Hand-over after the visit to the spraying contractor.

They treat rice and vegetables for small farms, with their own crews and their own repair bench. They want a battery hexacopter that carries 10 litres of crop spray. We would build 3,000 a year.

**Flight.** It must fly on a pair of the packs they already own: 22.2 V, 16 Ah, 15C, with a protection board, 212 x 77 x 66 mm plus an end cap of 32 mm, 2 kg each, used in series at 44.4 V. The rotors should need no more than 3,200 W in hover with a full tank, and a charge should last 8 minutes at that weight. For gusts it must lift twice its full weight for 10 seconds. If one motor stops, it must still come down under control.

**Size.** No more than 2.2 m across the turning blades, because they take off from field tracks. In the pickup it gets a floor space of 1.1 x 1.1 m and 0.6 m of height. One person packs it without tools. Two people lift it, so 18 kg at most with packs in and tank empty.

**Spraying.** At least 2.5 litres a minute through the usual flanged flat fan tips (15 mm flange, flats 8 mm apart), and no dripping when the pump stops. The filling mouth must be at least 70 mm wide. Tips get blocked, so they must come out by hand.

**Conditions.** Chemical mist, rain, a hose-down each evening, rough tracks, and full-tank landings at 2 g. Arms get broken. A crew should change one at the field's edge with hex keys, and no single electrical fault in one motor's circuit should stop the others.

**Money.** They will pay about 2,500 USD without packs, so we must build it for 1,400 USD.

The maker builds light farm equipment in plastic and aluminium. It has no composite lay-up shop, and assembly is one bench line with hand tools.

**Design reasoning**

**Twenty-six kilos on six rotors**

The brief allows 18 kg empty, so 28 kg full. Power sets a tighter limit. I take 23 inch propellers, 584 mm across. At 26 kg each rotor lifts 26 × 9.81 / 6 = 42.5 N, and the ideal power for that disc is about 345 W, or 2,070 W for six. The 3,200 W allowed then asks for 65% from propeller and motor together, which is reachable. At 28 kg the same efficiency would need nearly 3,600 W, and with 20 inch propellers at 26 kg about 3,700 W. So I keep the 23 inch disc and set the budget at 16 kg empty, 4 kg of it packs.

The rotors stand on a 700 mm radius, which also puts neighbours 700 mm apart and leaves 116 mm between blade circles. Over the blades that is 1.98 m. Neighbouring rotors turn in opposite senses. If one stops, I throttle back the one across from it, and the other four still balance in torque at 64 N each. Running forward, the throttled rotor could correct the heading one way only, and a single rotor that leans 1 degree sideways already asks for 64 N × 0.7 m × sin 1° = 0.8 N m. So the speed controllers can run their motors backward too. At its hover torque of 1.1 N m, the reversed rotor covers that the other way. Even if it pushed down as hard as it lifts in hover, none of the other four would need more than 96 N.

Full thrust is 110 N a rotor. Torque follows thrust: 1.1 N m in hover becomes 2.85 N m. A 180 rpm/V motor gives 0.053 N m per amp, so the controller's 54 A limit gives 2.86 N m. That leaves under 1% on an estimated torque, so full thrust has to be measured on a stand; twice the weight takes only 85 N, or 2.2 N m. I drive the propeller directly; a reducer would add wear and mass for nothing. Two sealed 6900 bearings guide the shaft, and a retaining ring under the lower one takes the thrust. In reverse the upper one takes it through its wave washer, which gives 0.6 mm at most where the bell has 1 mm.

**Packing six long arms into a pickup**

The rotor sits 374 mm beyond the fold. Folded upward, the pod's end would stand 419 mm above the arms, which are already 418 mm off the floor, far over 0.6 m. Folded down, it would reach the floor and swing the nozzles in under the tank. So the arms swing flat, 114.5 degrees clockwise, each into a clip on its neighbour's hinge. With the blades laid inward, the plan comes to about 0.93 x 0.85 m.

A plain pivot with a latch would be the cheap joint. But 0.1 mm of play over a 28 mm high lug is 1.3 mm at the rotor, and it grows. Instead the two hinge halves overlap as half shells that form one 3 degree cone, and a threaded sleeve wedges them shut. The pivot then only guides the folding. Five turns at 4 mm pitch move the sleeve 20 mm, clear of the inner half. There are 2.5 mm of travel in hand for wear. The hinge halves are moulded in PA6-GF30 and the sleeve is die-cast, because milled hinges six times over would eat the cost aim.

Cost also picks the outer arm. Carbon tube would be much stiffer, but I need six arms, four legs, two skids and four nozzle rods. I use phenolic laminate, bought as tube and sheet, then sawn or routed. A 30 x 1.5 mm tube has a section modulus of 912 mm³. Where it leaves the hinge, 110 N × 317 mm gives 38 MPa. Whether the laminate bears that isn't shown: I need its bending strength, wet and in fatigue, before release, for the legs too. The price is stiffness: at a modulus of about 8 GPa the tip rises some 11 mm at full thrust and 4 mm in hover.

Inboard, the arm is an extruded 6061 tube, 38 mm round with four flats, so it can't roll. Six die-cast root clamps, 48 mm high, hold the arms between two 2.5 mm plates. Each clamp has two collars 55 mm apart. With the thrust 553 mm beyond the outer collar, the inner one bears 110 × 553 / 55 = 1.1 kN. One moulded chassis could replace plates and clamps, but it would need a very large tool and would be scrapped whole after a crash.

**Liquid low, packs between, radio on top**

Packs on the roof would bring the height to at least 575 mm and cover the satellite antenna. I put them in a bay on top of the tank, under the belly, where they slide out aft. The canopy's ridge stays 498 mm above the floor.

The tank is rotationally moulded in HDPE with a 3 mm wall. Blow moulding is quicker per piece, but at 3,000 a year its tool costs more than it saves, and rotational moulding gives me neck, thread and blind insert pockets in one go. The holes of tray and pump plate are slotted or wide, because the tank's shrinkage scatters. It hangs by four bolts from brackets on the legs, so its weight bypasses the shells, which are plain ASA mouldings.

The legs splay 19 degrees. At 2 g each takes 128 N, 116 mm outside the socket's mouth: 14.8 N m, or 50 MPa in the 18 x 1.5 mm tube, before counting the tank that ties the legs together.

A bought 5 l/min diaphragm pump under the tank feeds four size 02 tips, which pass 0.8 l/min each at 3 bar. They hang below the two front and two rear motors on rods with silicone roots, which give way if they touch the ground. A sprung diaphragm in each nozzle stops the drip. A bayonet cap releases the tip by hand.

**Current and hoses through a folding joint**

Hover takes 6 × 12 A, plus pump and electronics: 74 A. A power board in the belly gives each motor its own 60 A fuse. I leave out a common fuse, since it would drop the aircraft for one motor's fault; the packs' protection boards guard the main leads.

The speed controllers sit in the pods, under the propellers' wash, with a finned die-cast cover as heat sink. In the closed body they would warm each other and need six sets of long phase leads. Each arm carries two power leads and three thin wires. Rubber bungs hold them on both sides of the fold, and the slack lies coiled in the outer tube. The 8 mm spray hose leaves the arm under the hinge, so it never passes through the joint.

**Building it and mending it**

The lower plate comes first, with clamps, lower shell, leg sockets and power board. Then come legs and skids, and the tank with its pump already fitted. Finished arms push into their clamps, the upper plate closes them, and the deck with the electronics follows. Nozzles, canopy, propellers and packs come last.

To change an arm, a crew takes off the canopy, unplugs the deck's leads and lifts the deck (four screws each), pulls the arm's power plug, frees the hose on a spraying arm, removes one stop screw and loosens two clamp screws. The motor's leads are soldered to its controller, so a motor alone is bench work.

**What I can promise**

- 10 litres: to be tested; I estimate 10.8 litres to the brim.
- Empty mass with packs: to be tested; the budget is 16 kg against 18.
- Span over the blades: met, 1.98 m against 2.2 m.
- Packed size: met, about 0.93 x 0.85 m and 0.50 m high, against 1.1 x 1.1 m and 0.6 m.
- Packing by one person without tools: met, but an arm closes fully only after its neighbour is mostly folded, so the operator goes round twice.
- Hover power of 3,200 W: to be tested; it rests on the 65%.
- 8 minutes: to be tested. Using 80% of 710 Wh at 3,270 W gives 10.4 minutes.
- Twice the weight for 10 seconds: to be tested. It takes 74 × 2^1.5 = 209 A, within the packs' 240 A but above the plugs' steady 150 A. Their maker must confirm 209 A for 10 seconds, or larger plugs must go in.
- Descent with one motor out: to be tested. Thrust suffices to hold it level, and the rotor across from the dead one corrects the heading one way running forward and the other way running backward, with 1.1 N m against the 0.8 N m asked. How hard its blades push in reverse, and how fast it changes over, have to be tested.
- Flow: to be tested. The tips pass 3.2 l/min at 3 bar against the 2.5 asked, but the pump's curve must show that it delivers enough at pressure. Filling mouth: met, 80 mm against 70. Their packs and tips fit by size, and the tips come out by hand; which plug the packs carry is still to be asked.
- Drip stop, chemical mist, rain, hose-down, rough tracks and 2 g landing: to be tested.
- Arm change with hex keys: met. Separate motor circuits: to be tested, since a 60 A fuse must clear a short before the packs' protection boards trip.
- 1,400 USD: not costed. Parts, tools and bench hours at 3,000 a year have to be added up before release.

The soft outer arms worry me most. With roughly 0.7 kg at the tip they swing at about 19 Hz, which the flight control must tolerate. Tethered flights have to prove that first; if they fail, the tube needs a thicker wall. Nothing senses an open lock sleeve either, so that check stays with the operator. Forgotten once, it lets an arm fold in flight, so a switch at each sleeve must keep all six motors from starting until every sleeve is home.

That guard is missed: the model that follows has no sleeve switches, and I won't release it for flight without them. Two things have to be worked out. A sealed switch must tell a closed sleeve from one left half a turn open, though wear moves the closed position by up to 2.5 mm. And its signal needs a way from the hinge to the flight controller, whose sockets are all taken.

design.py (build123d, millimetres) builds the pieces and their assembly, and ends with product, the parts list, where each made piece names the folder of its shop programs. Part 1 of 4:

FILE: design.py
"""Six-rotor crop sprayer with folding arms and a 10 litre tank. x runs aft, the filler points to -x."""
import functools
import math
from collections import namedtuple

from build123d import *


UP, DOWN, EAST, WEST, NORTH, SOUTH = (0, 0, 1), (0, 0, -1), (1, 0, 0), (-1, 0, 0), (0, 1, 0), (0, -1, 0)
BOTH = (-1, 1)
PITCH = {3: 0.5, 4: 0.7, 5: 0.8, 6: 1}
CLEAR = {3: 3.4, 4: 4.5, 5: 5.5}
DRAFT = 0.6  # mouldings
CAST_DRAFT = 2  # die castings
SHUT_OFF = 5  # where steel shuts on steel
LEAD_IN, FLANK_GAP = 0.6, 0.03
SQUEEZE, STRETCH = 0.2, 0.4  # the share by which seals and pads are squeezed, and the mm by which soft pieces grip their seats
GASKET_SQUEEZE = 0.3  # closed-cell foam, which a thin cover or a hand-tight cap can squeeze
Drilled = namedtuple("Drilled", "at along d depth kind", defaults=["plain"])  # kind: plain, ream, tap (through) or blind tap
Waved = namedtuple("Waved", "bore outside t high waves")  # a spring washer at its working height
Thread = namedtuple("Thread", "root crest pitch tip turns")  # a moulded thread with 30 degree flanks: its two diameters, and the width of its crest
Vault = namedtuple("Vault", "crown radius section")  # a roof that arches fore and aft: the x of its crown, and half its section (y, z) there


def polar(radius, angle):
    return radius * math.cos(math.radians(angle)), radius * math.sin(math.radians(angle))


def slope(length, angle=DRAFT):
    return length * math.tan(math.radians(angle))


def swung(x, y, angle):
    return tuple(Vector(x, y).rotate(Axis.Z, angle))[:2]


# ---- Layout
ARM_Z = 418  # arm axes and the shells' seam above the floor
ROTOR_R = 700
ARMS = [30 + 60 * k for k in range(6)]
SPRAY_ARMS = [0, 2, 3, 5]
FOLD_R, FOLD_Y, FOLD = 326, -27, 114.5  # folded so far, the tube lies in the middle of its neighbour's clip

# ---- Shells (z from the seam)
SHELL_WALL, SHELL_CORNER, SHELL_DRAFT = 2.3, 7, 2
ARM_FACE, ARM_FACE_HALF, ARM_HOLE = 164, 36, 44
_INNER, _OUTER = swung(ARM_FACE, -ARM_FACE_HALF, 30), swung(ARM_FACE, ARM_FACE_HALF, 30)
FLANK = [_OUTER, (50, 138)]
SHELL_PLAN = [(167, 26), _INNER, *FLANK, (33, ARM_FACE), *[(-x, y) for x, y in [(33, ARM_FACE), *FLANK[::-1], _INNER]], (-192, 18)]
EAVES = Vault(0, 640, [(84, 50), (190, 27)])
# The roof's tiers, each with half its plan at TIER_Z: after deck, front corner panels, hood and ridge
TIERS = [([(146, 26), (139, 48), (120, 85), (58, 106), (32, 115), (-30, 115)], Vault(0, 570, [(60, 58), (150, 48)])),
         ([(50, 31), (-22, 121), (-109, 100), (-141, 44), (-166, 13)], Vault(10, 490, [(94, 64), (150, 47)])),
         ([(50, 31), (2, 91), (-100, 62), (-146, 14)], Vault(-10, 380, [(60, 73), (130, 65)])),
         ([(140, 24), (26, 58), (-30, 58), (-126, 18)], Vault(-10, 400, [(14, 80), (90, 74)]))]
TIER_Z, TIER_LEAN, ROOF_TOP = 46, 38, 82
SHELL_EDGE = 3.5  # the outside radius where the wall meets roof or floor
STEP_Z, BELLY_Z, BELLY_LEAN = -34, -52, 25
BELLY_PLAN = [(161, 25), (154, 48), (123, 102), (97, 111), (88, 88), (-88, 88), (-97, 111), (-123, 102), (-154, 48), (-178, 16)]
LIP_H, LIP_T, LIP_GAP = 8, 1, 0.2
RIM_SCREW_ALONG, RIM_SCREW_Z, RIM_POST = 0.5, 4, (8, 3)
SHELL_INSERT = 4  # diameter and length of the M3 heat-set inserts
SHELL_SCREWS = [(35 * i, 122 * j) for i in BOTH for j in BOTH]  # they hang the lower shell from the lower plate
STATUS_Z, STATUS_HOLE = -16, 10
LEAD_HOLES, GROMMET_HOLE = [(-10, 0), (10, 0)], 12
PAD_Y, PAD_SIZE, PAD_T, PAD_CORNER = 122, (62, 40), 2, 3
FLANK_HOLES_X = (-34, -12, 10)  # front hose, cables and rear hose leave each flank of the belly

# ---- Frame between the shells
PLATE_T, PLATE_CORNER = 2.5, 4
CLAMP_W, CLAMP_H, CLAMP_T, CLAMP_WEB, CLAMP_SLIT, CLAMP_SCREW_Y, CLAMP_DRAFT = 60, 48, 9, 3.5, 4, 24, 1.1
CLAMP_R, ARM_PLAY = (92, 147), 0.15  # play a side round the inner arm, which is extruded to 0.25 either way
COLLAR_X = (CLAMP_R[1] - CLAMP_R[0]) / 2
LIMIT_R, LIMIT_LUG_L, LIMIT_LUG_W, LIMIT_LUG_FLANK, LIMIT_LUG_DRAW = 101, 10, 20, 30, 1  # the limit screw sits in a lug beside the inner collar's jaw
PLATE_Z = CLAMP_H / 2
PLATE_TOP = PLATE_Z + PLATE_T
PLATE_R, PLATE_HALF = 155, 32
RING_OPENING, LOWER_OPENING = 70, 64  # the power board lifts out through both openings
DECK_R, DECK_T, DECK_SCREW_R, PRESS_NUT_HOLE, PRESS_NUT_H = 85, 2, 78, 4.2, 1.5
DECK_SCREWS = [polar(DECK_SCREW_R, a) for a in (45, 135, 225, 315)]
DECK_TOP = PLATE_TOP + DECK_T
POWER_BOARD, POWER_BOARD_T, POWER_Z, STANDOFF = 110, 2, -43.5, 15
POWER_HOLES = [polar(49, a) for a in (60, 120, 240, 300)]
MOTOR_SOCKET_R, AUX_SOCKET_Y, BOARD_HOLE, LEAD_DRILL = 42, 20, 3.2, 5
VOLTS, MOTOR_AMPS, PUMP_AMPS, MODULE_AMPS = 44.4, 12, 1.4, 0.2  # in loaded hover
BUS_AMPS = math.ceil(6 * MOTOR_AMPS + PUMP_AMPS + MODULE_AMPS)
CONTROLLER, POWER_MODULE, RECEIVER = (54, 40, 18), (26, 40, 12), (30, 38, 11)
PORT_H, THROTTLE_X, SPRAY_PORT_X = 7, (18, -6, -18), 6  # the flight controller's sockets, on both sides
END_PORTS = [(1, -13, PORT_H), (1, 0, 14), (-1, 10, 5), (1, 12, PORT_H)]  # end, y and height: power, receiver, antenna, lamp
POWER_MODULE_X, RECEIVER_X, ANTENNA_X, FOAM_T = 62, 118, -62, 3
ANTENNA_D, ANTENNA_H, ANTENNA_SCREW_Y, ANTENNA_THREAD, FOAM_PAD = 50, 13, 14, 9, (24, 36)
ANTENNA_SCREWS = [(ANTENNA_X, j * ANTENNA_SCREW_Y) for j in BOTH]

# ---- Arms and hinges (x from the fold's pivot)
INNER_D, INNER_FLATS, INNER_WALL, INNER_START = 38, 35, 1.5, 82
TUBE_D, TUBE_WALL = 30, 1.5
SOCKET_X, FLANGE_X, SOCKET_WALL, SOCKET_BOSS = -64, (-12, -7.5), 3, (-35, 13)
BLOCK_TOP, BLOCK_SIDE, BLOCK_END, BLOCK_EDGE = 21.5, INNER_FLATS / 2 + SOCKET_WALL, 10, 2
FORK_Z, FORK_R, PIVOT_HEAD_Z, PIVOT_NUT_Z = 14, 8, 20.5, -17.5  # the pivot bolt's head and nut are sunk in the fork's ears
FORK_POCKETS = [(-30.2, (-5, -6.8), 16.5), (-24.2, (-6.8, -4.5), 16.5), (-18.2, (0.3, -4.5), 16.5), (-12.2, (-4.5, -4.5), 14.5), (-6.2, (-4.5, -4.5), 17.5),
                (-0.2, (-4.5, -4.5), 18.5), (5.8, (-4.5, -4.5), 18)]  # between the ears' ribs: y, the x of both front corners, and the floor
SPLIT_X, SPLIT_GAP, CRADLE_END, NOSE_END = -2, 0.04, 31, 57.5
CONE_D, CONE_ANGLE, LOCK_TURNS = 39, 3, 5
LOCK_THREAD, LOCK_GROOVE = Thread(33.6, 36, 4, 1, 5.5), Thread(34, 36.4, 4, 1.6, 6.5)  # with play, for the nylon swells 0.18 when wet
TAKE_UP = 2.5  # the sleeve can go so much further, which makes up for 0.26 mm of moulding error and wear on the cone
SLEEVE_X = BLOCK_END + TAKE_UP
HINGE_GAP = 0.4
LUG_R, LUG_PLAY, HEEL_R, HEEL_REACH = 6.3, 0.15, 2, 8.5
LUG_WEB_X, LUG_WEB_END, LUG_BLEND = (-1, BLOCK_END - HINGE_GAP), -11, 1.5  # the web carries the unlocked arm and backs the heel
LUG_WINDOW, LUG_WINDOW_R = [(3.2, -12), (3.2, -21.5), (4.8, -26.5), (6.8, -26.5), (6.4, -12)], 1  # cores the web out to two ribs
EDGE_R = 2  # the radius over which the harness folds
SLEEVE_D, SLEEVE_L, SLEEVE_GRIP, SLEEVE_RIBS, SLEEVE_NOSE = 46, 56, 36, 32, (11, 42.5, 33)  # the nose's length and its two diameters
SOCKET_SCREWS_X, TUBE_PIN_X = (-50, -21), 21
CLIP_AT, CLIP_T, CLIP_REACH, CLIP_SWING, CLIP_BARREL = (4, 28), 5, 50, 144, 11
CLIP_MOUTH, CLIP_LUG_Z, CLIP_HEAD_Z, CLIP_NUT_Z, CLIP_CORE = 26, 5, 17.5, -16.5, (3.3, 3.8)
CLIP_STOPS = [(-10, CLIP_AT[1] - CLIP_T / 2), (6.6, 22)]  # ribs on which it lies stowed and swung out
CLIP_SPRING, CLIP_WASHER = (4.3, 9, 0.65), (4.3, 9, 0.8)  # above and below its lug; the first is the room that a spring washer's waves fill
INNER_L = FOLD_R + FLANGE_X[0] - INNER_START
SCREW_LAND = [(14, 3), (16, 4.5)]  # half of a rib inside each side flat, which gives the hinge screws 3.5 mm of thread
HOSE_D, HOSE_SLOT, HOSE_SLOT_X = 8, (30, 10), -33  # the spray hose leaves the arm under the hinge
BUNG_T, BUNG_BORE, TIP_BUNG_X, HARNESS_Z, HOSE_Z = 5, 9.5, -36.5, 4, -8  # bungs grip the arm's harness on both sides of the fold
ROOT_BUNGS_X = (INNER_START, INNER_START + INNER_L - BUNG_T)  # one in each end of the inner arm

# ---- Motor pods (from the motor's axis, at the arm's height)
POD_D, POD_WALL, COVER_TOP, POD_TOP, POD_DECK, POD_PARTING = 68, 2.2, -14, 14, 3, -0.5
POD_GASKET_T, POD_GASKET_BORE = 2, 60.8  # the cover's four bosses centre the gasket and set its squeeze
POD_RIM = COVER_TOP + (1 - GASKET_SQUEEZE) * POD_GASKET_T
LAMP_END, LAMP_W, LAMP_TOP = 45, 37, 10
WINDOW_W, WINDOW_TOP, CABLE_WAY = 26, 4, 21
SADDLE_X, SADDLE_D, EAR_Y, EAR_X, EAR_D, EAR_H = (-85, -38), 34.5, 18.5, (-77, -50), 7.5, 9
KEY_X, KEY_D, KEY_TOP = -59, 3, 18.5  # a peg in the saddle and a screw in the cap enter the tube, and set the rotor upright
POD_BOSSES = [polar(27, a) for a in (45, 135, 225, 315)]
CARRIER_SCREWS = [polar(17.5, a) for a in (45, 135, 225, 315)]
PHASE_PADS = [polar(26, a) for a in (110, 90, 70)]
PHASE_WAY, PHASE_HOLE, PHASE_SEAT = (0, -25), 7.8, 10.8  # opposite their pads, so that the motor's leads reach the board outside the pod
ESC_D, ESC_Z, BOARD_T = 61.5, -11.5, 1.6
HEAT_PAD, HEAT_PAD_Y = (28, 15, 1.5), 12.5
ESC_POWER_PADS, ESC_DRILL, ESC_SIGNAL_X, ESC_LAMP_X = [(-18, -4), (-18, 4)], 2.6, -26, 25
LAMP_BOARD, LAMP_BOARD_X, LAMP_PADS_Y = (28, 17), 37.4, 5
COVER_T, FIN_H, ROOT_SCREW_X = 2.3, 2.2, 13.5
COVER_BOTTOM = COVER_TOP - COVER_T - FIN_H
SHAFT_D, BEARING_D, BEARING_W, BEARING_Z = 10, 22, 6, (14, 27)  # sealed 6900 bearings with C3 play
PRELOAD, BLADE_SPRING = Waved(SHAFT_D, 12.6, 0.2, 0.8, 3), Waved(10.5, 20, 0.5, 0.7, 2)  # on the upper bearing, and on each blade
SPIGOT_D, CARRIER_T = 26, 2.5
STATOR_D, STATOR_BORE, STATOR_YOKE, STATOR_Z, SLOTS, MAGNETS = 62, 28, 42, (20, 35), 24, 28
RING_Z, RING_BORE, BELL_TOP = (18.5, 39.5), 65.6, 43
FAN_Z, FAN_R, FAN_W, FAN_WAYS = (38, 41.5), 22, 8, 12  # channels under the bell's roof, which open above the magnet ring
PILOT_D, PILOT_H = 13, 2
HUB_T, POST_D, BLADE_R, ROOT_D, ROOT_T, SHIM_T, STRAP_T = 4, 10, 20, 28, 8, 0.5, 2
HUB_SCREWS = [(6 * i, 11 * j) for i in BOTH for j in BOTH]
BLADE_Z = BELL_TOP + HUB_T + SHIM_T + ROOT_T / 2
STRAP_Z = BLADE_Z + ROOT_T / 2 + SHIM_T + BLADE_SPRING.high
BLADE_BACK, BLADE_FORWARD = 129, 140  # how far a blade folds until it meets the other
# Blade of a 23 x 8.8 inch propeller: distance from the pivot, chord, thickness, angle
BLADE = [(3, 25, 5.8, 0), (20, 27, 5.6, 4), (38, 33, 5.2, 15), (62, 46, 4.5, 20), (95, 48, 4.3, 17), (140, 43, 3.7, 12.5),
         (190, 35, 3, 9.5), (235, 27, 2.4, 8), (260, 20, 2, 7.5), (272, 12, 1.6, 7)]
TUBE_START = SPLIT_X + 2
TUBE_L = ROTOR_R - FOLD_R + SADDLE_X[1] - TUBE_START

# ---- Landing gear
LEG_X, LEG_D, LEG_WALL, SPLAY = 64, 18, 1.5, 19
SKID_Y, SKID_D, SKID_L, FOAM_D = 250, 20, 506, 36
SKID_Z = FOAM_D / 2
TEE_HALF, TEE_H, TEE_WALL, TEE_EAR_Z, PINCH_X, PINCH_GAP, PINCH_T = 20, 44, 2.8, 36, 15, 0.4, 4.5
FOOT_FLANGE, FOOT_FLANGE_T, FOOT_D, FOOT_L, FOOT_FLOOR = (40, -14, 30), 5, 24, 40, 8
FOOT_SCREWS = [(15.5 * i, y) for i in BOTH for y in (5, 25)]
FOOT_Z = ARM_Z - PLATE_TOP  # the sockets bear on the lower plate, through notches in the shell
FOOT_Y = SKID_Y - slope(FOOT_Z - SKID_Z, SPLAY)
LEG_SPAN = (FOOT_Z - SKID_Z) / math.cos(math.radians(SPLAY))
LEG_L = round(LEG_SPAN - FOOT_FLOOR - SKID_D / 2 - 1)
LEG_PIN = 26
CROSS_PIN, TEE_PIN_Z, BRACKET_PIN = (3, 24), 30, 7  # pins through the leg lie between the halves of tee and bracket, and place them
NUT_POCKET = (5.7, 1.5)  # across flats and deep, for ISO 10511 M3

# ---- Tank (z from the floor)
TANK_WALL = 3
TANK_ROUND, TANK_BLEND, SHOULDER_EDGE, TANK_EDGE = 36, 12, 9, 6  # radii: between the facets, at nose and tail recess, along the top, and round the pockets
HULL_SIDE = [(-158, 340), (172, 340), (172, 204), (100, 122), (-104, 122), (-158, 160)]
HULL_END = [(56, 122), (116, 160), (160, 206), (160, 244), (117, 340)]
HULL_PLAN = [(172, 80), (148, 120), (96, 160), (-100, 160), (-158, 104)]
HULL_TOP = [(-200, 284), (-78, 284), (-50, 277), (50, 277), (78, 284), (132, 284), (146, 268), (212, 268)]  # shoulders, with a saddle between them
HULL_FACETS = [((156, 112, 204), (1, 1, -0.8)), ((-122, 138, 220), (-1, 0.9, -0.8)), ((166, 90, 232), (1, 0.6, 0.2))]  # corner facets: a point and the normal
NOSE_X, NOSE_TOP, NECK_LEAN = -216, 292, 10
NOSE_SIDE = [(-271, 380), (-60, 380), (-60, 166), (-154, 166), (-271, 250)]
NOSE_PLAN = [(-60, 98), (-250, 47), (-271, 20)]
NECK_H, NECK_BORE, NECK_THREAD_Z = 14, 80, 4
NECK_STOCK = 0.5  # moulded onto the thread's crest and routed off, so that the cap fits however the tank shrinks
NECK_THREAD, CAP_THREAD = Thread(93.6, 96, 5, 1, 1.5), Thread(96.2, 94.5, 5, 0.6, 1.5)  # the cap is stripped off its core
BAY_Z, BAY_HALF, BAY_FRONT = 257, 93, -96
POCKET_LEAN = NECK_LEAN + 2  # the mould opens along the neck
RADAR_STEP = (124, 186, 64)  # front, ceiling and half width of the recess under the tail
LEDGE_Z, HANGER_Y, HANGER_HOLE, HANGER_WASHER = (208, 240), 144, 6.5, (5.3, 20, 3)
TANK_BOTTOM, TANK_HALF, TANK_TAIL = HULL_END[0][1], HULL_END[2][0], HULL_PLAN[0][0]
OUTLET_X, OUTLET_HOLE, OUTLET_H = -52, 40, 7
DRAIN_HEAD, DRAIN_SEAL, STRAINER = 4, (33.3, 39, 1.5), (26, 8)
DRAIN_Z = TANK_BOTTOM - OUTLET_H - (1 - SQUEEZE) * DRAIN_SEAL[2]
INSERT_D, INSERT_L, INSERT_POCKET = 5, 8, 9  # the M4 inserts lie flush, in blind pockets that leave the wall whole
INSERT_CLEAR, INSERT_SLOT = 5.5, (11, 5)  # holes and slots over the inserts allow for the scatter of the tank's shrinkage
BRACKET_H, BRACKET_FOOT = 30, 4.5
BRACKET_Z = LEDGE_Z[1] + BRACKET_H / 2
BRACKET_Y = SKID_Y - slope(BRACKET_Z - SKID_Z, SPLAY)
CAP_D, CAP_WALL, CAP_SKIRT, CAP_CROWN, GASKET_T = 103.5, 2.2, 15, 3, 2

# ---- Batteries and pump
TRAY_T, TRAY_HALF, STRAP_GROOVE = 2, 89, 2
TRAY_SCREWS = [(-76, 0), (44, 0), (122, 0), (140, 0)]  # in the lane between the packs, which slide out aft
PACK, PACK_X, PACK_Y = (212, 66, 77), 22, 48
PACK_Z, PACK_LEAD_Y = BAY_Z + TRAY_T, PACK_Y + 12
PACK_HEAD = [(-4, 0.5), (9, 0.5), (9, 33), (32, 54), (32, 69), (22, 77.5), (-4, 77.5)]  # side view of the cap on a pack's aft end, which holds its protection board
STRAPS_X, WEB_W, WEB_T, WEB_SLOT = (-40, 68), 20, 1.2, 4
PLUG_X, PLUG_Y, PLUG_Z, PLUG = 170, 6.8, PACK_Z + 14, (12, 13, 26)
MAIN_PLUG_Y, MAIN_PLUG_H = 5, 20  # the main leads' single-pole sockets
PUMP_PLATE_T, PUMP_SPACER = 2, 3
PUMP_PLATE_Z = TANK_BOTTOM - PUMP_SPACER - PUMP_PLATE_T
PUMP_PLATE_SCREWS = [(x, 40 * j) for x in (34, 62) for j in BOTH]
PUMP_FEET = [(x, 24 * j) for x in (42, 86) for j in BOTH]
PUMP_Z, PUMP_PORT = 80, (92, 34)
METER_AT, SPLITTER_AT, SIDE_TEE_AT = (-24, 44), (-84, 44), (-14, 226)
TEE_EYE, TEE_ARM, TEE_BODY, Y_SPLAY, METER_EYE, METER_REACH, HOSE_AXIS, EYE_T = 16, 19, 14, 45, 22, 29, 7.3, 4
PUSH_IN = 16  # how far an 8 mm tube or stem enters a push-in fitting
TEE_STEM = METER_AT[0] - METER_REACH - SPLITTER_AT[0] + PUSH_IN

# ---- Drop rods and nozzles
ROD_D, ROD_WALL, ROD_TOP, ROD_L, ROD_LEAN = 14, 1, -20, 154, 2.5
ROOT_FLANGE, ROOT_L = (36, 22, 7), 46
FLANGE_BUSH = (4.5, 6.7, 0.8)  # diameter, length and collar
FEED_D, FEED_BEND, FEED_ANGLE, FEED_TURN_Z, FEED_LEAD = 6, 18, 65, -68, 16
ROD_SLOT, ROD_SLOT_Z = (22, 7), -58
ROD_PIN, ROD_PIN_Z = (3, 20), -32  # keys the rod in its root
REDUCER_L = 28
NOZZLE_TURNS = [((270 if ARMS[k] < 180 else 90) - ARMS[k]) % 360 for k in SPRAY_ARMS]  # each valve points across the track
VALVE_Z, VALVE_END, VALVE_SKIRT = -17, 19, 8
VALVE_THREAD, VALVE_CAP_THREAD = Thread(19.4, 20.4, 2, 0.4, 2.5), Thread(20.7, 19.7, 2, 0.4, 2.5)  # with play, for the nylon swells; the cap is stripped off its core
BAYONET_D, BAYONET_Z, BAYONET_TURN, NOZZLE_END = 16, -40, 60, -47
TIP_FLANGE, TIP_SEAL_T, TIP_SEAL_BORE, TIP_SEAL_D = (15, 2), 3, 8, 16.5  # the usual flanged flat fan tip
TIP_FLATS, TIP_SQUEEZE, FAN_SKEW = 8, 0.15, 8  # the fans lie across the track, skewed so that they pass each other


# ---- Features that many pieces share
def mirrored(half):
    """A closed outline from its half at +y."""
    return [*half, *[(x, -y) for x, y in reversed(half)]]


def outline(points, plane=Plane.XY, radius=0, inset=0):
    """A polygon on a plane, set in by inset, with its corners rounded."""
    if sum(a[0] * b[1] - a[1] * b[0] for a, b in zip(points, [*points[1:], points[0]])) < 0:
        points = points[::-1]
    corners = [Vector(*p) for p in points]
    inward = [Vector(0, 0, 1).cross(b - a).normalized() for a, b in zip(corners, [*corners[1:], corners[0]])]
    corners = [c + (inward[k - 1] + inward[k]) * (inset / (1 + inward[k - 1].dot(inward[k]))) for k, c in enumerate(corners)]
    with BuildSketch(plane) as sketch:
        Polygon(*corners, align=None)
        if radius:
            fillet(sketch.vertices(), radius)
    return sketch.sketch


def oblong(x0, x1, y0, y1):
    return [(x0, y0), (x1, y0), (x1, y1), (x0, y1)]


def level(z):
    return Plane.XY.offset(z)


def peg(at, along, d, length, end=None, mode=Mode.ADD):
    """A cylinder, or a cone that ends at the diameter end, from a point along a direction."""
    base = (Align.CENTER, Align.CENTER, Align.MIN)
    with Locations(Plane(origin=at, z_dir=along)):
        if end is None:
            Cylinder(d / 2, length, align=base, mode=mode)
        else:
            Cone(d / 2, end / 2, length, align=base, mode=mode)


def hollow(at, along, d, length, end=None):
    peg(at, along, d, length, end, Mode.SUBTRACT)


def block(x0, x1, y0, y1, z0, z1, radius=0, mode=Mode.ADD):
    extrude(outline(oblong(x0, x1, y0, y1), level(z0), radius), z1 - z0, mode=mode)


def spun(profile, mode=Mode.ADD):
    """Revolves (radius, z) points about Z."""
    revolve(outline(profile, Plane.XZ).faces(), Axis.Z, mode=mode)


def spun_x(profile, mode=Mode.ADD):
    """Revolves (x, radius) points about X."""
    revolve(outline(profile).faces(), Axis.X, mode=mode)


def tapered(points, plane, length, angle, radius=0, inset=0, mode=Mode.ADD):
    """A prism over a polygon whose sides lean in by angle."""
    loft([outline(points, plane, radius, inset), outline(points, plane.offset(length), radius, inset + slope(abs(length), angle))], ruled=True, mode=mode)


def creases(part):
    """The edges at which two faces meet at an angle."""
    normals = {}
    for face in part.faces():
        for edge in face.edges():
            normals.setdefault(edge, []).append(face.normal_at(edge @ 0.5))
    return [edge for edge, (first, *other) in normals.items() if other and first.get_angle(other[0]) > 3]


def hexagon(flats, z, length, mode=Mode.ADD):
    extrude(outline([polar(flats / math.sqrt(3), 60 * k) for k in range(6)], level(z)), length, mode=mode)


def nut_pocket(seat):
    """Keeps a nut that faces +y from turning."""
    flats, depth = NUT_POCKET
    tapered([polar(flats / math.sqrt(3), 60 * k) for k in range(6)], Plane(origin=seat, x_dir=UP, z_dir=NORTH), depth + 1, -1, mode=Mode.SUBTRACT)


def ridge(thread, z, angle=0):
    """A right-handed thread about Z, in half turns, that begins at the height z and the given angle."""
    foot = thread.root / 2 + math.copysign(0.2, thread.root - thread.crest)
    half = thread.tip / 2 + slope(abs(foot - thread.crest / 2), 30)
    section = outline(mirrored([(foot, half), (thread.crest / 2, thread.tip / 2)]), Plane.XZ).face()
    half_turn = Solid.sweep(section, Wire([Edge.make_helix(thread.pitch, thread.pitch / 2, thread.root / 2)]), is_frenet=True)
    return [Pos(0, 0, z + k * thread.pitch / 2) * Rot(0, 0, angle + 180 * k) * half_turn for k in range(round(2 * thread.turns))]


def flank(male, female):
    """How far apart the ridges of two threads lie when they bear on each other."""
    return (male.tip + female.tip) / 2 + slope((male.crest - female.crest) / 2, 30) + FLANK_GAP


def drill(holes):
    """Cuts a list of holes. A blind thread's drill runs three pitches deeper and ends in its point."""
    cutters = []
    for hole in holes:
        profile = [(0, -0.5), (hole.d / 2, -0.5), (hole.d / 2, hole.depth), (0, hole.depth)]
        if hole.kind == "blind tap":
            core, deep = hole.d - PITCH[hole.d], hole.depth + 3 * PITCH[hole.d]
            profile[3:] = [(core / 2, hole.depth), (core / 2, deep), (0, deep + 0.3 * core)]
        with BuildPart(mode=Mode.PRIVATE) as cutter:
            spun(profile)
        cutters.append(Plane(origin=hole.at, z_dir=hole.along) * cutter.part)
    add(cutters, mode=Mode.SUBTRACT)


def drilled(blank, holes):
    with BuildPart() as piece:
        add(blank)
        drill(holes)
    return piece.part


def ring(bore, outside, length):
    with BuildPart() as piece:
        with BuildSketch():
            Circle(outside / 2)
            Circle(bore / 2, mode=Mode.SUBTRACT)
        extrude(amount=length)
    return piece.part


def through(points, d, top, kind="plain"):
    """Upright holes through a plate that lies on z = 0."""
    return [Drilled((x, y, top), DOWN, d, top, kind) for x, y in points]


# ---- Shells
def rim_plane(i, j):
    """The outside of a long flank at the seam, where a rim screw sits; its z points outward."""
    a, b = (Vector(i * x, j * y) for x, y in FLANK)
    out = (b - a).cross(Vector(0, 0, i * j)).normalized()
    return Plane(origin=a + (b - a) * RIM_SCREW_ALONG, x_dir=Vector(UP).cross(out), z_dir=out)


def on_wall(plane, z):
    """A point at height z on a shell's drafted wall, and the way into the wall there."""
    return (tuple(plane.origin + Vector(0, 0, z) - plane.z_dir * slope(abs(z), SHELL_DRAFT)),
            tuple(-(plane.z_dir + Vector(0, 0, math.copysign(slope(1, SHELL_DRAFT), z))).normalized()))


RIM_PLANES = [rim_plane(i, j) for i in BOTH for j in BOTH]
CANOPY_HOLES = [Drilled(*on_wall(p, RIM_SCREW_Z), 3.2, 3) for p in RIM_PLANES]
STATUS_SEAT = on_wall(Plane.YZ.offset(SHELL_PLAN[0][0]), STATUS_Z)
_BELLY_MID = (STEP_Z + BELLY_Z) / 2
FLANK_HOLES = [Drilled((x, j * (BELLY_PLAN[4][1] - slope(STEP_Z - _BELLY_MID, BELLY_LEAN)), _BELLY_MID), (0, *polar(1, 90 + j * (90 - BELLY_LEAN))), GROMMET_HOLE, 3)
               for j in BOTH for x in FLANK_HOLES_X]
LOWER_SHELL_HOLES = [*[Drilled(h.at, h.along, SHELL_INSERT, 7) for h in CANOPY_HOLES], Drilled(*STATUS_SEAT, STATUS_HOLE, 4), *FLANK_HOLES]
FOOT_POINTS = [(i * LEG_X + x, j * (FOOT_Y - y)) for j in BOTH for i in BOTH for x, y in FOOT_SCREWS]


def shell_band(z, inset, mode=Mode.ADD):
    """The shells' plan from the seam to the height z, with its draft."""
    tapered(mirrored(SHELL_PLAN), Plane.XY, z, SHELL_DRAFT, SHELL_CORNER, inset, mode)


@functools.cache
def arm_openings():
    """Round, with flanks and ends that lean 5 degrees at the seam, where the moulds shut."""
    with BuildPart() as openings:
        for angle in ARMS:
            across = Plane(origin=(*polar(ARM_FACE - 10, angle), 0), x_dir=(*polar(1, angle + 90), 0), z_dir=(*polar(1, angle), 0))
            r, seam = ARM_HOLE / 2, ARM_HOLE / 2 / math.cos(math.radians(SHUT_OFF))
            with BuildSketch(across):
                with BuildLine():
                    for j in BOTH:
                        CenterArc((0, 0), r, 90 + 90 * j + SHUT_OFF, 180 - 2 * SHUT_OFF)
                        Polyline(polar(j * r, -SHUT_OFF), (j * seam, 0), polar(j * r, SHUT_OFF))
                make_face()
            extrude(amount=14)
            for j in BOTH:
                split(bisect_by=Plane(origin=across.offset(13.9).origin, z_dir=across.z_dir + Vector(0, 0, slope(j, SHUT_OFF))), keep=Keep.BOTTOM)
    return openings.part


def vaulted(roof, wall, plan=()):
    """All that lies under a roof, or under its underside; with a plan, between facets that lean in over it."""
    axis = ROOF_TOP - roof.radius
    half = [*roof.section, (roof.section[-1][0], axis + 10)]
    section = outline([*half, *[(-y, z) for y, z in reversed(half)]], Plane.YZ.offset(roof.crown), 0 if plan else 2 * SHELL_CORNER, wall)
    about, corners = Axis((roof.crown, 0, axis), NORTH), [Vector(x, y, TIER_Z) for x, y in mirrored(plan)]
    with BuildPart() as tier:
        revolve(section.face().rotate(about, -60), about, 120)
        split(bisect_by=Plane.XY)
        for a, b in zip(corners, corners[1:] + corners[:1]):
            out = (b - a).cross(Vector(UP)).normalized() + Vector(0, 0, slope(1, TIER_LEAN))
            split(bisect_by=Plane(origin=a, z_dir=out).offset(-wall), keep=Keep.BOTTOM)
        if wall and plan:  # the facets meet crisply outside, and in a round inside
            fillet([edge for edge in creases(tier.part) if edge.center().Z > 1], wall / 2)
    return tier.part


@functools.cache
def canopy_body(wall=0):
    """The canopy as a solid, or with wall the room under it: the rim, and a faceted roof that rises in tiers to its ridge."""
    with BuildPart() as body:
        add(vaulted(EAVES, wall))
        shell_band(ROOF_TOP, wall, Mode.INTERSECT)
        fillet([edge for edge in creases(body.part) if edge.center().Z > LIP_H], SHELL_EDGE - wall)
        with BuildPart():
            for plan, roof in TIERS:
                add(vaulted(roof, wall, plan))
            shell_band(ROOF_TOP, SHELL_EDGE, Mode.INTERSECT)
        if wall:
            tapered(mirrored(SHELL_PLAN), Plane.XY, LIP_H + LIP_GAP, DRAFT, SHELL_CORNER, wall - LIP_T - LIP_GAP)  # rebate, drafted like the lower shell's lip
    return body.part


@functools.cache
def canopy_moulding():
    with BuildPart() as canopy:
        add(canopy_body())
        add(canopy_body(SHELL_WALL), mode=Mode.SUBTRACT)
        add(arm_openings(), mode=Mode.SUBTRACT)
    return canopy.part


def make_canopy():
    return drilled(canopy_moulding(), CANOPY_HOLES)


@functools.cache
def lower_shell_body(wall=0):
    """The lower shell as a solid, or with wall the room in it: rim, belly and four notches for the leg sockets."""
    with BuildPart() as body:
        shell_band(STEP_Z + wall, wall)
        fillet(body.faces().sort_by(Axis.Z)[0].edges(), SHELL_EDGE - wall)
        tapered(mirrored(BELLY_PLAN), level(STEP_Z + wall), BELLY_Z - STEP_Z, BELLY_LEAN, 4, 0.7 * wall)
        fillet(body.faces().sort_by(Axis.Z)[0].edges(), SHELL_EDGE - wall)
        if wall:
            tapered(mirrored(SHELL_PLAN), Plane.XY, LIP_H, -DRAFT, SHELL_CORNER, wall)
            for plane in RIM_PLANES:  # posts behind the rim screws
                post = Plane(origin=plane.origin + Vector(0, 0, LIP_H), x_dir=plane.z_dir, z_dir=UP)
                tapered(oblong(-wall - RIM_POST[1], 0, -RIM_POST[0] / 2, RIM_POST[0] / 2), post, STEP_Z - LIP_H, -DRAFT, mode=Mode.SUBTRACT)
            for points, top, floor in ((POWER_HOLES, POWER_Z, BELLY_Z), (SHELL_SCREWS, -PLATE_TOP, STEP_Z)):  # bosses under power board and lower plate
                for x, y in points:
                    hollow((x, y, top), DOWN, 2 * SHELL_INSERT, top - floor, 2 * SHELL_INSERT + 0.3)
                    peg((x, y, top), DOWN, SHELL_INSERT, top - floor - wall)
        else:
            fillet([edge for edge in creases(body.part) if edge.center().Z < -LIP_H], SHELL_WALL / 2)
            tapered(mirrored(SHELL_PLAN), Plane.XY, LIP_H, DRAFT, SHELL_CORNER, SHELL_WALL - LIP_T)
        for i in BOTH:
            for j in BOTH:
                half = FOOT_FLANGE[0] / 2 + 0.5
                seat = oblong(i * LEG_X - half, i * LEG_X + half, j * (FOOT_Y - FOOT_FLANGE[2] - 2), j * ARM_FACE)
                tapered(seat, level(-PLATE_TOP), STEP_Z + PLATE_TOP + wall - 0.5, -3, 3, -wall, Mode.SUBTRACT)
    return body.part


@functools.cache
def lower_shell_pins():
    """The holes that the mould leaves in the lower shell's floor."""
    with BuildPart() as pins:
        for x, y in LEAD_HOLES:
            peg((x, y, BELLY_Z), UP, GROMMET_HOLE, SHELL_WALL)
    return pins.part


@functools.cache
def lower_shell_moulding():
    with BuildPart() as shell:
        add(lower_shell_body())
        for cutter in (lower_shell_body(SHELL_WALL), arm_notches(), lower_shell_pins()):
            add(cutter, mode=Mode.SUBTRACT)
    return shell.part


@functools.cache
def arm_notches():
    """The arm openings, flared through the lip."""
    with BuildPart() as notches:
        add(arm_openings())
        for angle in ARMS:
            across = Plane(origin=(*polar(ARM_FACE - 10, angle), 0), x_dir=(*polar(1, angle + 90), 0), z_dir=(*polar(1, angle), 0))
            half = ARM_HOLE / 2 + 1
            extrude(outline([(-half, 0), (half, 0), (half + 2, half), (-half - 2, half)], across), 14)
    return notches.part


def make_lower_shell():
    return drilled(lower_shell_moulding(), LOWER_SHELL_HOLES)


def arm_section(grow=0, x=0):
    """The inner arm's outside, round with four flats, grown all round, on a plane across X."""
    with BuildSketch(Plane.YZ.offset(x)) as section:
        Circle(INNER_D / 2 + grow)
        Rectangle(INNER_FLATS + 2 * grow, INNER_FLATS + 2 * grow, mode=Mode.INTERSECT)
    return section.sketch


def make_arm_collar():
    with BuildPart() as collar:
        spun_x([(-6, 0), (-6, 23.5), (-3.4, 23.5), (-3.4, ARM_HOLE / 2), (0, ARM_HOLE / 2), (0, 24.5), (2, 24.5), (4, 21.5), (4, 0)])
        extrude(arm_section(), 10, both=True, mode=Mode.SUBTRACT)
    return collar.part


def make_cable_pad():
    """Keeps hoses and cables from chafing on the shell between the legs."""
    with BuildPart() as pad:
        with BuildSketch():
            RectangleRounded(*PAD_SIZE, PAD_CORNER)
        extrude(amount=PAD_T)
    return pad.part


CLAMP_POINTS = [swung(r, j * CLAMP_SCREW_Y, a) for a in ARMS for r in CLAMP_R for j in BOTH]
LIMIT_POINTS = [polar(LIMIT_R, a) for a in ARMS]
_LOBE = [swung(PLATE_R, -PLATE_HALF, 30), swung(PLATE_R, PLATE_HALF, 30)]
_SIDE = [(PLATE_HALF + 10, 134), (PLATE_HALF - 2, PLATE_R)]
LOWER_PLATE_HOLES = [*through(CLAMP_POINTS, CLEAR[4], PLATE_T), *through(FOOT_POINTS + SHELL_SCREWS, CLEAR[3], PLATE_T)]
RING_PLATE_HOLES = [*through(CLAMP_POINTS + LIMIT_POINTS, CLEAR[4], PLATE_T), *through(DECK_SCREWS, PRESS_NUT_HOLE, PLATE_T)]
DECK_HOLES = through(DECK_SCREWS + ANTENNA_SCREWS, CLEAR[3], DECK_T)


def plate_plan(flank, nose=()):
    quarter = [*_LOBE, *flank, *_SIDE]
    return mirrored([*quarter, *[(-x, y) for x, y in reversed(quarter)], *nose])


def make_lower_plate():
    with BuildPart() as plate:
        extrude(outline(plate_plan([(90, 114), (85, 120), (50, 134)]), radius=PLATE_CORNER), PLATE_T)  # a lobe backs each leg socket
        hollow((0, 0, 0), UP, 2 * LOWER_OPENING, PLATE_T)
        drill(LOWER_PLATE_HOLES)
    return plate.part


def make_ring_plate():
    with BuildPart() as plate:
        extrude(outline(plate_plan([(100, 104), (56, 121)], nose=[(-120, 28)]), radius=PLATE_CORNER), PLATE_T)
        extrude(outline([polar(RING_OPENING + 2, 15 + 30 * k) for k in range(12)], radius=10), PLATE_T, mode=Mode.SUBTRACT)
        drill(RING_PLATE_HOLES)
    return plate.part


def make_deck():
    with BuildPart() as deck:
        quarter = [polar(DECK_R, 15), polar(DECK_R, 45), (42, 70), (42, 42)]  # a notch on each side lets the leads up
        extrude(outline(mirrored([*quarter, *[(-x, y) for x, y in reversed(quarter)]]), radius=PLATE_CORNER), DECK_T)
        with BuildSketch():
            with GridLocations(120, 72, 2, 2):
                SlotOverall(22, 5)
            with GridLocations(76, 0, 2, 1):
                SlotOverall(36, 6, rotation=90)
        extrude(amount=DECK_T, mode=Mode.SUBTRACT)
        drill(DECK_HOLES)
    return deck.part


_JAW = PLATE_Z - CLAMP_SLIT / 2
ROOT_CLAMP_HOLES = [Drilled((LIMIT_R - CLAMP_R[0] - COLLAR_X, 0, PLATE_Z), DOWN, 4, PLATE_Z - INNER_FLATS / 2, "tap"),
                    *[Drilled((i * COLLAR_X, j * CLAMP_SCREW_Y, k * PLATE_Z), (0, 0, -k), *size) for i in BOTH
                      for j, k, *size in ((1, 1, CLEAR[4], _JAW), (1, -1, 4, _JAW, "tap"), (-1, 1, 4, 11, "blind tap"), (-1, -1, 4, 11, "blind tap"))]]


@functools.cache
def collar_core(i):
    """The cast bore and slit of one collar. The inner collar's bore runs on under its lug."""
    inner, outer = COLLAR_X - CLAMP_T / 2, COLLAR_X + CLAMP_T / 2
    tip = (-0.45, inner) if i > 0 else (-0.8, inner - LIMIT_LUG_L - 2 * LIMIT_LUG_DRAW)
    with BuildPart() as core:
        loft([arm_section(grow, i * x) for grow, x in (tip, (-0.2, outer - 1.3), (LEAD_IN, outer), (2, outer + CLAMP_W))], ruled=True)
        tapered(oblong(0, CLAMP_W / 2 + 1, -CLAMP_SLIT / 2, CLAMP_SLIT / 2), Plane.YZ.offset(i * inner), i * (CLAMP_T + CLAMP_W), -1.5)
    return core.part


@functools.cache
def root_clamp_casting():
    """Two slit collars, each drawn onto the arm by a long screw. The web between them leads the arm's bending into both plates."""
    inner, outer, side = COLLAR_X - CLAMP_T / 2, COLLAR_X + CLAMP_T / 2, CLAMP_W / 2
    half = [(outer, -side), (outer, side), (inner, side), (inner, CLAMP_WEB - side)]
    web, *collar = [(-x, y) for x, y in reversed(half)]

    def lugged(z, grow):
        reach, root = LIMIT_LUG_L + grow, LIMIT_LUG_W / 2 + grow
        lug = mirrored([(-inner, -root), (reach - inner, slope(reach, LIMIT_LUG_FLANK) - root)])
        return outline([*half, web, *lug, *collar], level(z), 2, slope(z, CLAMP_DRAFT))

    with BuildPart() as clamp:
        loft([lugged(0, LIMIT_LUG_DRAW), lugged(PLATE_Z, 0)], ruled=True)
        tapered([*half, web, *collar], Plane.XY, -PLATE_Z, CLAMP_DRAFT, 2)
        for i in BOTH:
            add(collar_core(i), mode=Mode.SUBTRACT)
    return clamp.part


def make_root_clamp():
    with BuildPart() as clamp:
        add(root_clamp_casting())
        extrude(arm_section(ARM_PLAY), CLAMP_W, both=True, mode=Mode.SUBTRACT)
        drill(ROOT_CLAMP_HOLES)
    return clamp.part


def make_damping_pad():
    with BuildPart() as pad:
        with BuildSketch():
            RectangleRounded(*FOAM_PAD, PAD_CORNER)
        extrude(amount=FOAM_T)
    return pad.part


def make_power_board():
    with BuildPart() as board:
        with BuildSketch():
            Circle(POWER_BOARD / 2)
            with Locations(*POWER_HOLES):
                Circle(BOARD_HOLE / 2, mode=Mode.SUBTRACT)
            with Locations(*LEAD_HOLES):
                Circle(LEAD_DRILL / 2, mode=Mode.SUBTRACT)
        extrude(amount=POWER_BOARD_T)
    return board.part


# ---- Arms and folding joints
GLUE_GAP = 0.05
INNER_ARM_HOLES = [Drilled((LIMIT_R - INNER_START, 0, INNER_FLATS / 2), DOWN, CLEAR[4], INNER_WALL),
                   *[Drilled((FOLD_R + x - INNER_START, j * INNER_FLATS / 2, 0), (0, -j, 0), 3, INNER_FLATS / 2 - SCREW_LAND[0][0], "tap")
                     for x in SOCKET_SCREWS_X for j in BOTH]]
OUTER_ARM_HOLES = [Drilled((TUBE_PIN_X - TUBE_START, -TUBE_D / 2, 0), NORTH, 4.1, TUBE_WALL + 1),
                   Drilled((TUBE_L - SADDLE_X[1] + KEY_X, 0, TUBE_D / 2), DOWN, KEY_D + 0.1, TUBE_D)]
# The bond fills the socket's draft, and its screws are tightened once that has set
SOCKET_HOLES = [Drilled((x, j * BLOCK_SIDE, 0), (0, -j, 0), CLEAR[3], 4) for x in SOCKET_SCREWS_X for j in BOTH]
HINGE_BASE_HOLES = [*SOCKET_HOLES, Drilled((0, FOLD_Y, PIVOT_HEAD_Z), DOWN, 5.1, PIVOT_HEAD_Z - PIVOT_NUT_Z), Drilled((*CLIP_AT, CLIP_LUG_Z), DOWN, 4.1, 2 * CLIP_LUG_Z)]
KNUCKLE_HOLES = [Drilled((0, FOLD_Y, FORK_Z), DOWN, 5.1, 2 * FORK_Z), Drilled((TUBE_PIN_X, -CONE_D / 2, 0), NORTH, 4.1, 5)]
CLIP_HOLES = [Drilled((0, 0, CLIP_HEAD_Z), DOWN, 4.1, CLIP_HEAD_Z - CLIP_NUT_Z)]


def inner_arm_profile():
    with BuildPart() as arm:
        extrude(arm_section(), INNER_L)
        extrude(arm_section(-INNER_WALL), INNER_L, mode=Mode.SUBTRACT)
        for j in BOTH:
            extrude(outline([(j * y, z) for y, z in mirrored(SCREW_LAND)], Plane.YZ), INNER_L)
    return arm.part


def make_inner_arm():
    with BuildPart() as arm:
        add(inner_arm_profile())
        with BuildSketch():
            with Locations((FOLD_R + HOSE_SLOT_X - INNER_START, 0)):
                SlotOverall(*HOSE_SLOT)
        extrude(amount=-INNER_D, mode=Mode.SUBTRACT)
        drill(INNER_ARM_HOLES)
    return arm.part


_QUARTER = [*[(y + STRETCH / 2, z) for y, z in SCREW_LAND], *[polar(INNER_D / 2 - INNER_WALL + STRETCH / 2, a) for a in (24, 38, 52, 66)]]
ROOT_BUNG = mirrored([*_QUARTER, *[(-y, z) for y, z in reversed(_QUARTER)]])
ROOT_BUNG_HOLES = [(BUNG_BORE, (0, HARNESS_Z)), (HOSE_D, (0, HOSE_Z))]


def make_root_bung():
    with BuildPart() as bung:
        extrude(outline(ROOT_BUNG), BUNG_T)
        for d, at in ROOT_BUNG_HOLES:
            hollow((*at, 0), UP, d, BUNG_T)
    return bung.part


def make_tip_bung():
    """Shuts the pod's tapered cable way."""
    return ring(BUNG_BORE, CABLE_WAY, BUNG_T)


def make_outer_arm():
    with BuildPart() as arm:
        peg((0, 0, 0), EAST, TUBE_D, TUBE_L)
        hollow((0, 0, 0), EAST, TUBE_D - 2 * TUBE_WALL, TUBE_L)
        drill(OUTER_ARM_HOLES)
    return arm.part


def cone(x):
    """A point on the split cone that the lock sleeve wedges shut."""
    return x, CONE_D / 2 - slope(x - BLOCK_END, CONE_ANGLE)


def hose_slot_core():
    with BuildPart() as core:
        with BuildSketch(level(-INNER_FLATS / 2)):
            with Locations((HOSE_SLOT_X, 0)):
                SlotOverall(*HOSE_SLOT)
        with BuildSketch(level(-2 * INNER_D)):
            with Locations((HOSE_SLOT_X, 0)):
                SlotOverall(*[size + 4 for size in HOSE_SLOT])
        loft(ruled=True)
    return core.part


@functools.cache
def hinge_socket():
    with BuildPart() as socket:
        grow = slope(FLANGE_X[0] - SOCKET_X)
        loft([arm_section(ARM_PLAY, FLANGE_X[0]), arm_section(ARM_PLAY + grow, SOCKET_X + LEAD_IN), arm_section(grow + LEAD_IN, SOCKET_X)], ruled=True)
    return socket.part


def sunk_bolt(x, y, d, head_z, nut_z):
    """Pockets for the head and the nut of an upright bolt in the hinge."""
    head, flats = {4: (7.4, 7.2), 5: (10, 8.2)}[d]
    hollow((x, y, head_z), UP, head, BLOCK_TOP - head_z, head + 0.2)
    tapered([polar(flats / math.sqrt(3), 60 * k) for k in range(6)], Plane((x, y, nut_z)), -BLOCK_TOP - nut_z, -1, mode=Mode.SUBTRACT)


@functools.cache
def fork_room():
    """The slot between the ears, open toward the outer arm."""
    outer = FOLD_Y - FORK_R - 0.6
    with BuildPart() as room:
        slot = mirrored([(-CONE_D / 2 - 0.2, 7), (-FORK_Z - 2, FORK_Z), (outer, FORK_Z)])
        tapered(slot, Plane.YZ.offset(FLANGE_X[1]), 2 * CONE_D, -DRAFT, 0.4, slope(-FLANGE_X[1]))
        tapered(oblong(FOLD_Y, -EDGE_R, -FORK_Z, FORK_Z), Plane.YZ.offset(SPLIT_X - 0.3), 2 * CONE_D, -DRAFT, inset=slope(0.3 - SPLIT_X))
    return room.part


CRADLE_RELIEF = [(SPLIT_X, -CONE_D), (CRADLE_END, -CONE_D), (CRADLE_END, slope(CRADLE_END - SPLIT_X)), (SPLIT_X, 0)]

@functools.cache
def hinge_base_moulding():
    """Socket for the inner arm, a fork as high as the socket with two round ears, a lug for the clip, and one half of the split cone."""
    back, front = FLANGE_X
    outer, ear, socket, flat = FOLD_Y - FORK_R, Vector(0, FOLD_Y), INNER_D / 2 + SOCKET_WALL, BLOCK_SIDE - slope(BLOCK_SIDE)
    with BuildPart() as half:
        with BuildSketch() as plan:
            with BuildLine():
                tip = CenterArc(ear, FORK_R, -90, 135)
                Polyline(tip @ 1, (SPLIT_X - 0.1, -TUBE_D / 2 + 0.5), (SPLIT_X - 0.1, 10.5), (back, 10.5), (back, outer), tip @ 0)
            make_face()
            fillet([corner for corner in plan.vertices() if corner.X < SPLIT_X], 3)
        extrude(amount=BLOCK_TOP, taper=DRAFT)
        fillet(half.faces().sort_by(Axis.Z)[-1].edges(), BLOCK_EDGE)
        peg((*CLIP_AT, 0), UP, CLIP_BARREL, CLIP_LUG_Z, CLIP_BARREL - 0.2)
        tapered(oblong(CLIP_AT[0] - 1, CLIP_AT[0] + 3.6, CONE_D / 2 - 1, CLIP_AT[1]), Plane.XY, CLIP_LUG_Z, 1)
        hollow((*CLIP_AT, 0), UP, 3.5, CLIP_LUG_Z, 3.7)
        hollow(ear, UP, 4.2, BLOCK_TOP, 4.8)
        for x, y in CLIP_STOPS:
            tapered(oblong(x - 1.5, x + 1.5, TUBE_D / 2 - 1, y), Plane.XY, FORK_Z - 1, DRAFT)
    with BuildPart() as base:
        spun_x([(SOCKET_X, 0), (SOCKET_X, socket), (back + 2, socket), (front + 2, CONE_D / 2), cone(BLOCK_END), cone(CRADLE_END), (CRADLE_END, 0)])
        flats = [(i * y, i * z) for i in BOTH for y, z in ((flat, -BLOCK_SIDE), (BLOCK_SIDE, 0), (flat, BLOCK_SIDE))]
        extrude(outline(flats, Plane.YZ), -SOCKET_X, both=True, mode=Mode.INTERSECT)
        extrude(outline(CRADLE_RELIEF), CONE_D, both=True, mode=Mode.SUBTRACT)
        add([half.part, half.part.mirror(Plane.XY)])
        peg((SOCKET_BOSS[0], 0, BLOCK_SIDE), UP, SOCKET_BOSS[1], BLOCK_TOP - BLOCK_SIDE, SOCKET_BOSS[1] - 1)
        for y, end, floor in FORK_POCKETS:
            for j in BOTH:
                pocket = [(back + 2.5, y - 2.2), (end[0], y - 2.2), (end[1], y + 2.2), (back + 2.5, y + 2.2)]
                tapered(pocket, level(j * BLOCK_TOP), j * (floor - BLOCK_TOP), 1.5, 0.8, mode=Mode.SUBTRACT)
        sunk_bolt(0, FOLD_Y, 5, PIVOT_HEAD_Z, PIVOT_NUT_Z)
        with BuildPart(mode=Mode.SUBTRACT):  # the edge over which the harness folds
            edge_r = TUBE_D / 2 + EDGE_R
            peg((SPLIT_X, 0, 0), WEST, 2 * edge_r, EDGE_R)
            with Locations(Plane.YZ.offset(SPLIT_X - EDGE_R + 0.1)):
                Torus(edge_r, EDGE_R, mode=Mode.SUBTRACT)
            split(bisect_by=Plane.XZ)
        for core in (fork_room(), hinge_socket(), hose_slot_core()):
            add(core, mode=Mode.SUBTRACT)
        hollow((front, 0, 0), EAST, TUBE_D + 0.2, CRADLE_END - front, TUBE_D + 0.2 + 2 * slope(CRADLE_END - front))
        hollow((front, 0, 0), WEST, TUBE_D + 0.2, front - back, TUBE_D + 2)
    return base.part


def make_hinge_base():
    return drilled(hinge_base_moulding(), HINGE_BASE_HOLES)


KNUCKLE_RING_X = CRADLE_END + HINGE_GAP
LOCK_THREAD_X = NOSE_END - 2 - LOCK_THREAD.pitch * LOCK_THREAD.turns
KNUCKLE_RELIEF = [(-20, -SPLIT_GAP - slope(20 + SPLIT_X)), (KNUCKLE_RING_X, -SPLIT_GAP + slope(KNUCKLE_RING_X - SPLIT_X)), (KNUCKLE_RING_X, CONE_D), (-20, CONE_D)]


@functools.cache
def knuckle_moulding():
    """The outer half: the other half of the cone, a socket for the tube with the lock thread moulded on it, and the pivot lug with its stop heel."""
    start, bore, root = SPLIT_X + HINGE_GAP, TUBE_D + 2 * GLUE_GAP, LOCK_THREAD.root / 2
    heel = FOLD - math.degrees(math.acos((FLANGE_X[1] + HEEL_R) / HEEL_REACH))
    with BuildPart() as knuckle:
        spun_x([(start, 0), (start, CONE_D / 2), cone(BLOCK_END), cone(KNUCKLE_RING_X - 1), (KNUCKLE_RING_X - 0.2, root), (NOSE_END, root), (NOSE_END, 0)])
        extrude(outline(KNUCKLE_RELIEF), CONE_D, both=True, mode=Mode.SUBTRACT)
        with BuildSketch() as lug:
            with Locations((0, FOLD_Y)):
                Circle(LUG_R)
                with Locations(polar(HEEL_REACH / 2, heel)):
                    SlotCenterToCenter(HEEL_REACH, 2 * HEEL_R, rotation=heel)
            add(outline(oblong(*LUG_WEB_X, FOLD_Y + polar(HEEL_REACH, heel)[1], LUG_WEB_END)))
            fillet([corner for corner in lug.vertices() if math.isclose(math.hypot(corner.X, corner.Y - FOLD_Y), LUG_R, abs_tol=0.01)], LUG_BLEND)
            add(outline(LUG_WINDOW, radius=LUG_WINDOW_R), mode=Mode.SUBTRACT)
        with BuildPart():
            extrude(lug.sketch, FORK_Z - LUG_PLAY, taper=DRAFT)
            hollow((0, FOLD_Y, 0), UP, 4.4, FORK_Z, 4.8)
            mirror(about=Plane.XY)
        for way, length in ((EAST, NOSE_END - KNUCKLE_RING_X), (WEST, KNUCKLE_RING_X - start)):
            hollow((KNUCKLE_RING_X, 0, 0), way, bore, length, bore + 2 * slope(length))
        add([Plane.YZ * turn for turn in ridge(LOCK_THREAD, LOCK_THREAD_X)])
    return knuckle.part


def make_hinge_knuckle():
    return drilled(knuckle_moulding(), KNUCKLE_HOLES)


SLEEVE_THREAD, SLEEVE_RELIEF, SLEEVE_LIP_D = 22.5, (42, 48), TUBE_D + 0.8  # the thread runs from the cone's end to a relief behind the nose's lip
_MOUTH, _THROAT = cone(SLEEVE_X + 0.5)[1], cone(SLEEVE_X + SLEEVE_THREAD - 2)[1]
SLEEVE_BORE = [(0, _MOUTH + 0.5), (0.5, _MOUTH), (SLEEVE_THREAD - 2, _THROAT), (SLEEVE_THREAD, _THROAT), (SLEEVE_THREAD, LOCK_GROOVE.root / 2),
               (SLEEVE_RELIEF[1], LOCK_GROOVE.root / 2), (SLEEVE_L - 3, SLEEVE_LIP_D / 2), (SLEEVE_L, SLEEVE_LIP_D / 2)]
_BACKLASH = (LOCK_GROOVE.tip - LOCK_THREAD.tip) / 2 + slope((LOCK_GROOVE.crest - LOCK_THREAD.crest) / 2, 30) - FLANK_GAP
LOCK_GROOVE_X = LOCK_THREAD_X - SLEEVE_X - LOCK_GROOVE.pitch / 2 + _BACKLASH  # half a turn before the knuckle's ridge, on whose inner flank it bears


@functools.cache
def sleeve_body():
    """A finely ribbed grip, and a nose that tapers down to the tube."""
    (nose, shoulder, tip), root = SLEEVE_NOSE, SLEEVE_D / 2 - 0.5
    with BuildPart() as rib:
        peg((0, root - 0.2, 0), (1, -0.03, 0), 2.8, SLEEVE_GRIP, 2.4)
        split(bisect_by=Plane.YZ.offset(1))
    with BuildPart() as sleeve:
        spun_x([(0, 0), (0, root + 1.3), (2, root + 1.25), (3, root), (SLEEVE_L - nose, shoulder / 2), (SLEEVE_L, tip / 2), (SLEEVE_L, 0)])
        fillet(sleeve.edges().filter_by(GeomType.CIRCLE).group_by(Axis.X)[-2], nose)
        add([rib.part.rotate(Axis.X, 360 * k / SLEEVE_RIBS) for k in range(SLEEVE_RIBS)])
        tapered(oblong(root, root + 1.5, -2.5, 2.5), Plane.YZ, 2.6, DRAFT)  # land for the gate
    return sleeve.part


def make_lock_sleeve():
    with BuildPart() as sleeve:
        add(sleeve_body())
        spun_x([(0, 0), *SLEEVE_BORE, (SLEEVE_L, 0)], Mode.SUBTRACT)
        spun_x(oblong(*SLEEVE_RELIEF, 0, _THROAT), Mode.SUBTRACT)
        add([Plane.YZ * turn for turn in ridge(LOCK_GROOVE, LOCK_GROOVE_X, 180)], mode=Mode.SUBTRACT)
    return sleeve.part


@functools.cache
def clip_moulding():
    """A ribbed C that swings out to hold the neighbouring arm's tube when the arms are folded. Its two barrels straddle the hinge's lug."""
    half, jaw, high = CLIP_T / 2, TUBE_D / 2 + 0.2, BLOCK_TOP
    heel = (CLIP_AT[1] - CLIP_STOPS[1][1] + slope(CLIP_LUG_Z) - HEEL_R) / math.sin(math.radians(CLIP_SWING - 90))
    gap = oblong(-CLIP_BARREL / 2 - 0.5, CLIP_BARREL, -CLIP_LUG_Z - CLIP_WASHER[2], CLIP_LUG_Z + CLIP_SPRING[2])
    with BuildPart() as clip:
        centre = Plane.XZ.shift_origin((-CLIP_REACH, 0, 0))
        tapered(mirrored([(0, high - 0.3), (-8, high - 0.3), (-24, 15), (-40, 15)]), Plane.XZ, half, 1)
        peg(centre.origin, SOUTH, 2 * jaw + 8.8, half, 2 * jaw + 8.6)
        for j in BOTH:  # flared lips lead the tube in
            tapered([(-9, j * 12.2), (-21.5, j * 17.6), (-20.5, j * 21), (-7, j * 16)], centre, half, 1, 1.2)
        hollow(centre.origin, SOUTH, 2 * jaw, half, 2 * jaw + 0.2)
        tapered(mirrored([(0, CLIP_MOUTH / 2), (-10, CLIP_MOUTH / 2), (-22, 18)]), centre, half, -1, mode=Mode.SUBTRACT)
        mirror(about=Plane.XZ)
        peg((0, 0, -high), UP, CLIP_BARREL, 2 * high)
        for j in BOTH:
            with BuildPart() as rib:  # a heel on each barrel stops its swing
                tapered(oblong(-HEEL_R, HEEL_R, j * (CLIP_LUG_Z + 2), j * FORK_Z), Plane.XZ, -heel - HEEL_R, 1, inset=-slope(heel, 1))
                fillet(rib.edges().filter_by(Axis.Z).group_by(Axis.Y)[-1], HEEL_R - 0.05)
            tapered(gap, Plane.XZ, j * CLIP_BARREL, -DRAFT, mode=Mode.SUBTRACT)
            hollow((0, 0, 0), (0, 0, j), CLIP_CORE[0], high, CLIP_CORE[1])
            with BuildSketch(Plane(origin=(-18.5, j * half, 0), x_dir=EAST, z_dir=(0, -j, 0))):
                with GridLocations(7.6, 9, 3, 3):
                    Rectangle(5.8, 7)
            extrude(amount=half - 1.2, taper=2, mode=Mode.SUBTRACT)
        sunk_bolt(0, 0, 4, CLIP_HEAD_Z, CLIP_NUT_Z)
    return clip.part


def make_stowage_clip():
    return drilled(clip_moulding(), CLIP_HOLES)


# ---- Motor pods
EARS = [(x, j * EAR_Y) for x in EAR_X for j in BOTH]
ESC_TOP, HEAT_PAD_Z = ESC_Z + BOARD_T, ESC_Z - (1 - SQUEEZE) * HEAT_PAD[2]
POD_BASE_HOLES = [*[Drilled((x, y, POD_PARTING), DOWN, 3, EAR_H + POD_PARTING, "tap") for x, y in EARS],
                  *[Drilled((x, y, ESC_TOP), UP, 3, 7, "blind tap") for x, y in POD_BOSSES],
                  *[Drilled((x, y, POD_TOP), DOWN, CLEAR[3], POD_DECK) for x, y in CARRIER_SCREWS],
                  Drilled((*PHASE_WAY, POD_TOP), DOWN, PHASE_SEAT, POD_DECK)]
CLAMP_CAP_HOLES = [*through(EARS, CLEAR[3], EAR_H), Drilled((KEY_X, 0, KEY_TOP), DOWN, KEY_D, KEY_TOP - TUBE_D / 2 + 0.5, "tap")]
POD_COVER_HOLES = [*[Drilled((x, y, ESC_Z), DOWN, CLEAR[3], ESC_Z - COVER_TOP + COVER_T) for x, y in POD_BOSSES],
                   *[Drilled((i * ROOT_SCREW_X, 0, COVER_BOTTOM), UP, 3, COVER_T + FIN_H, "tap") for i in BOTH]]
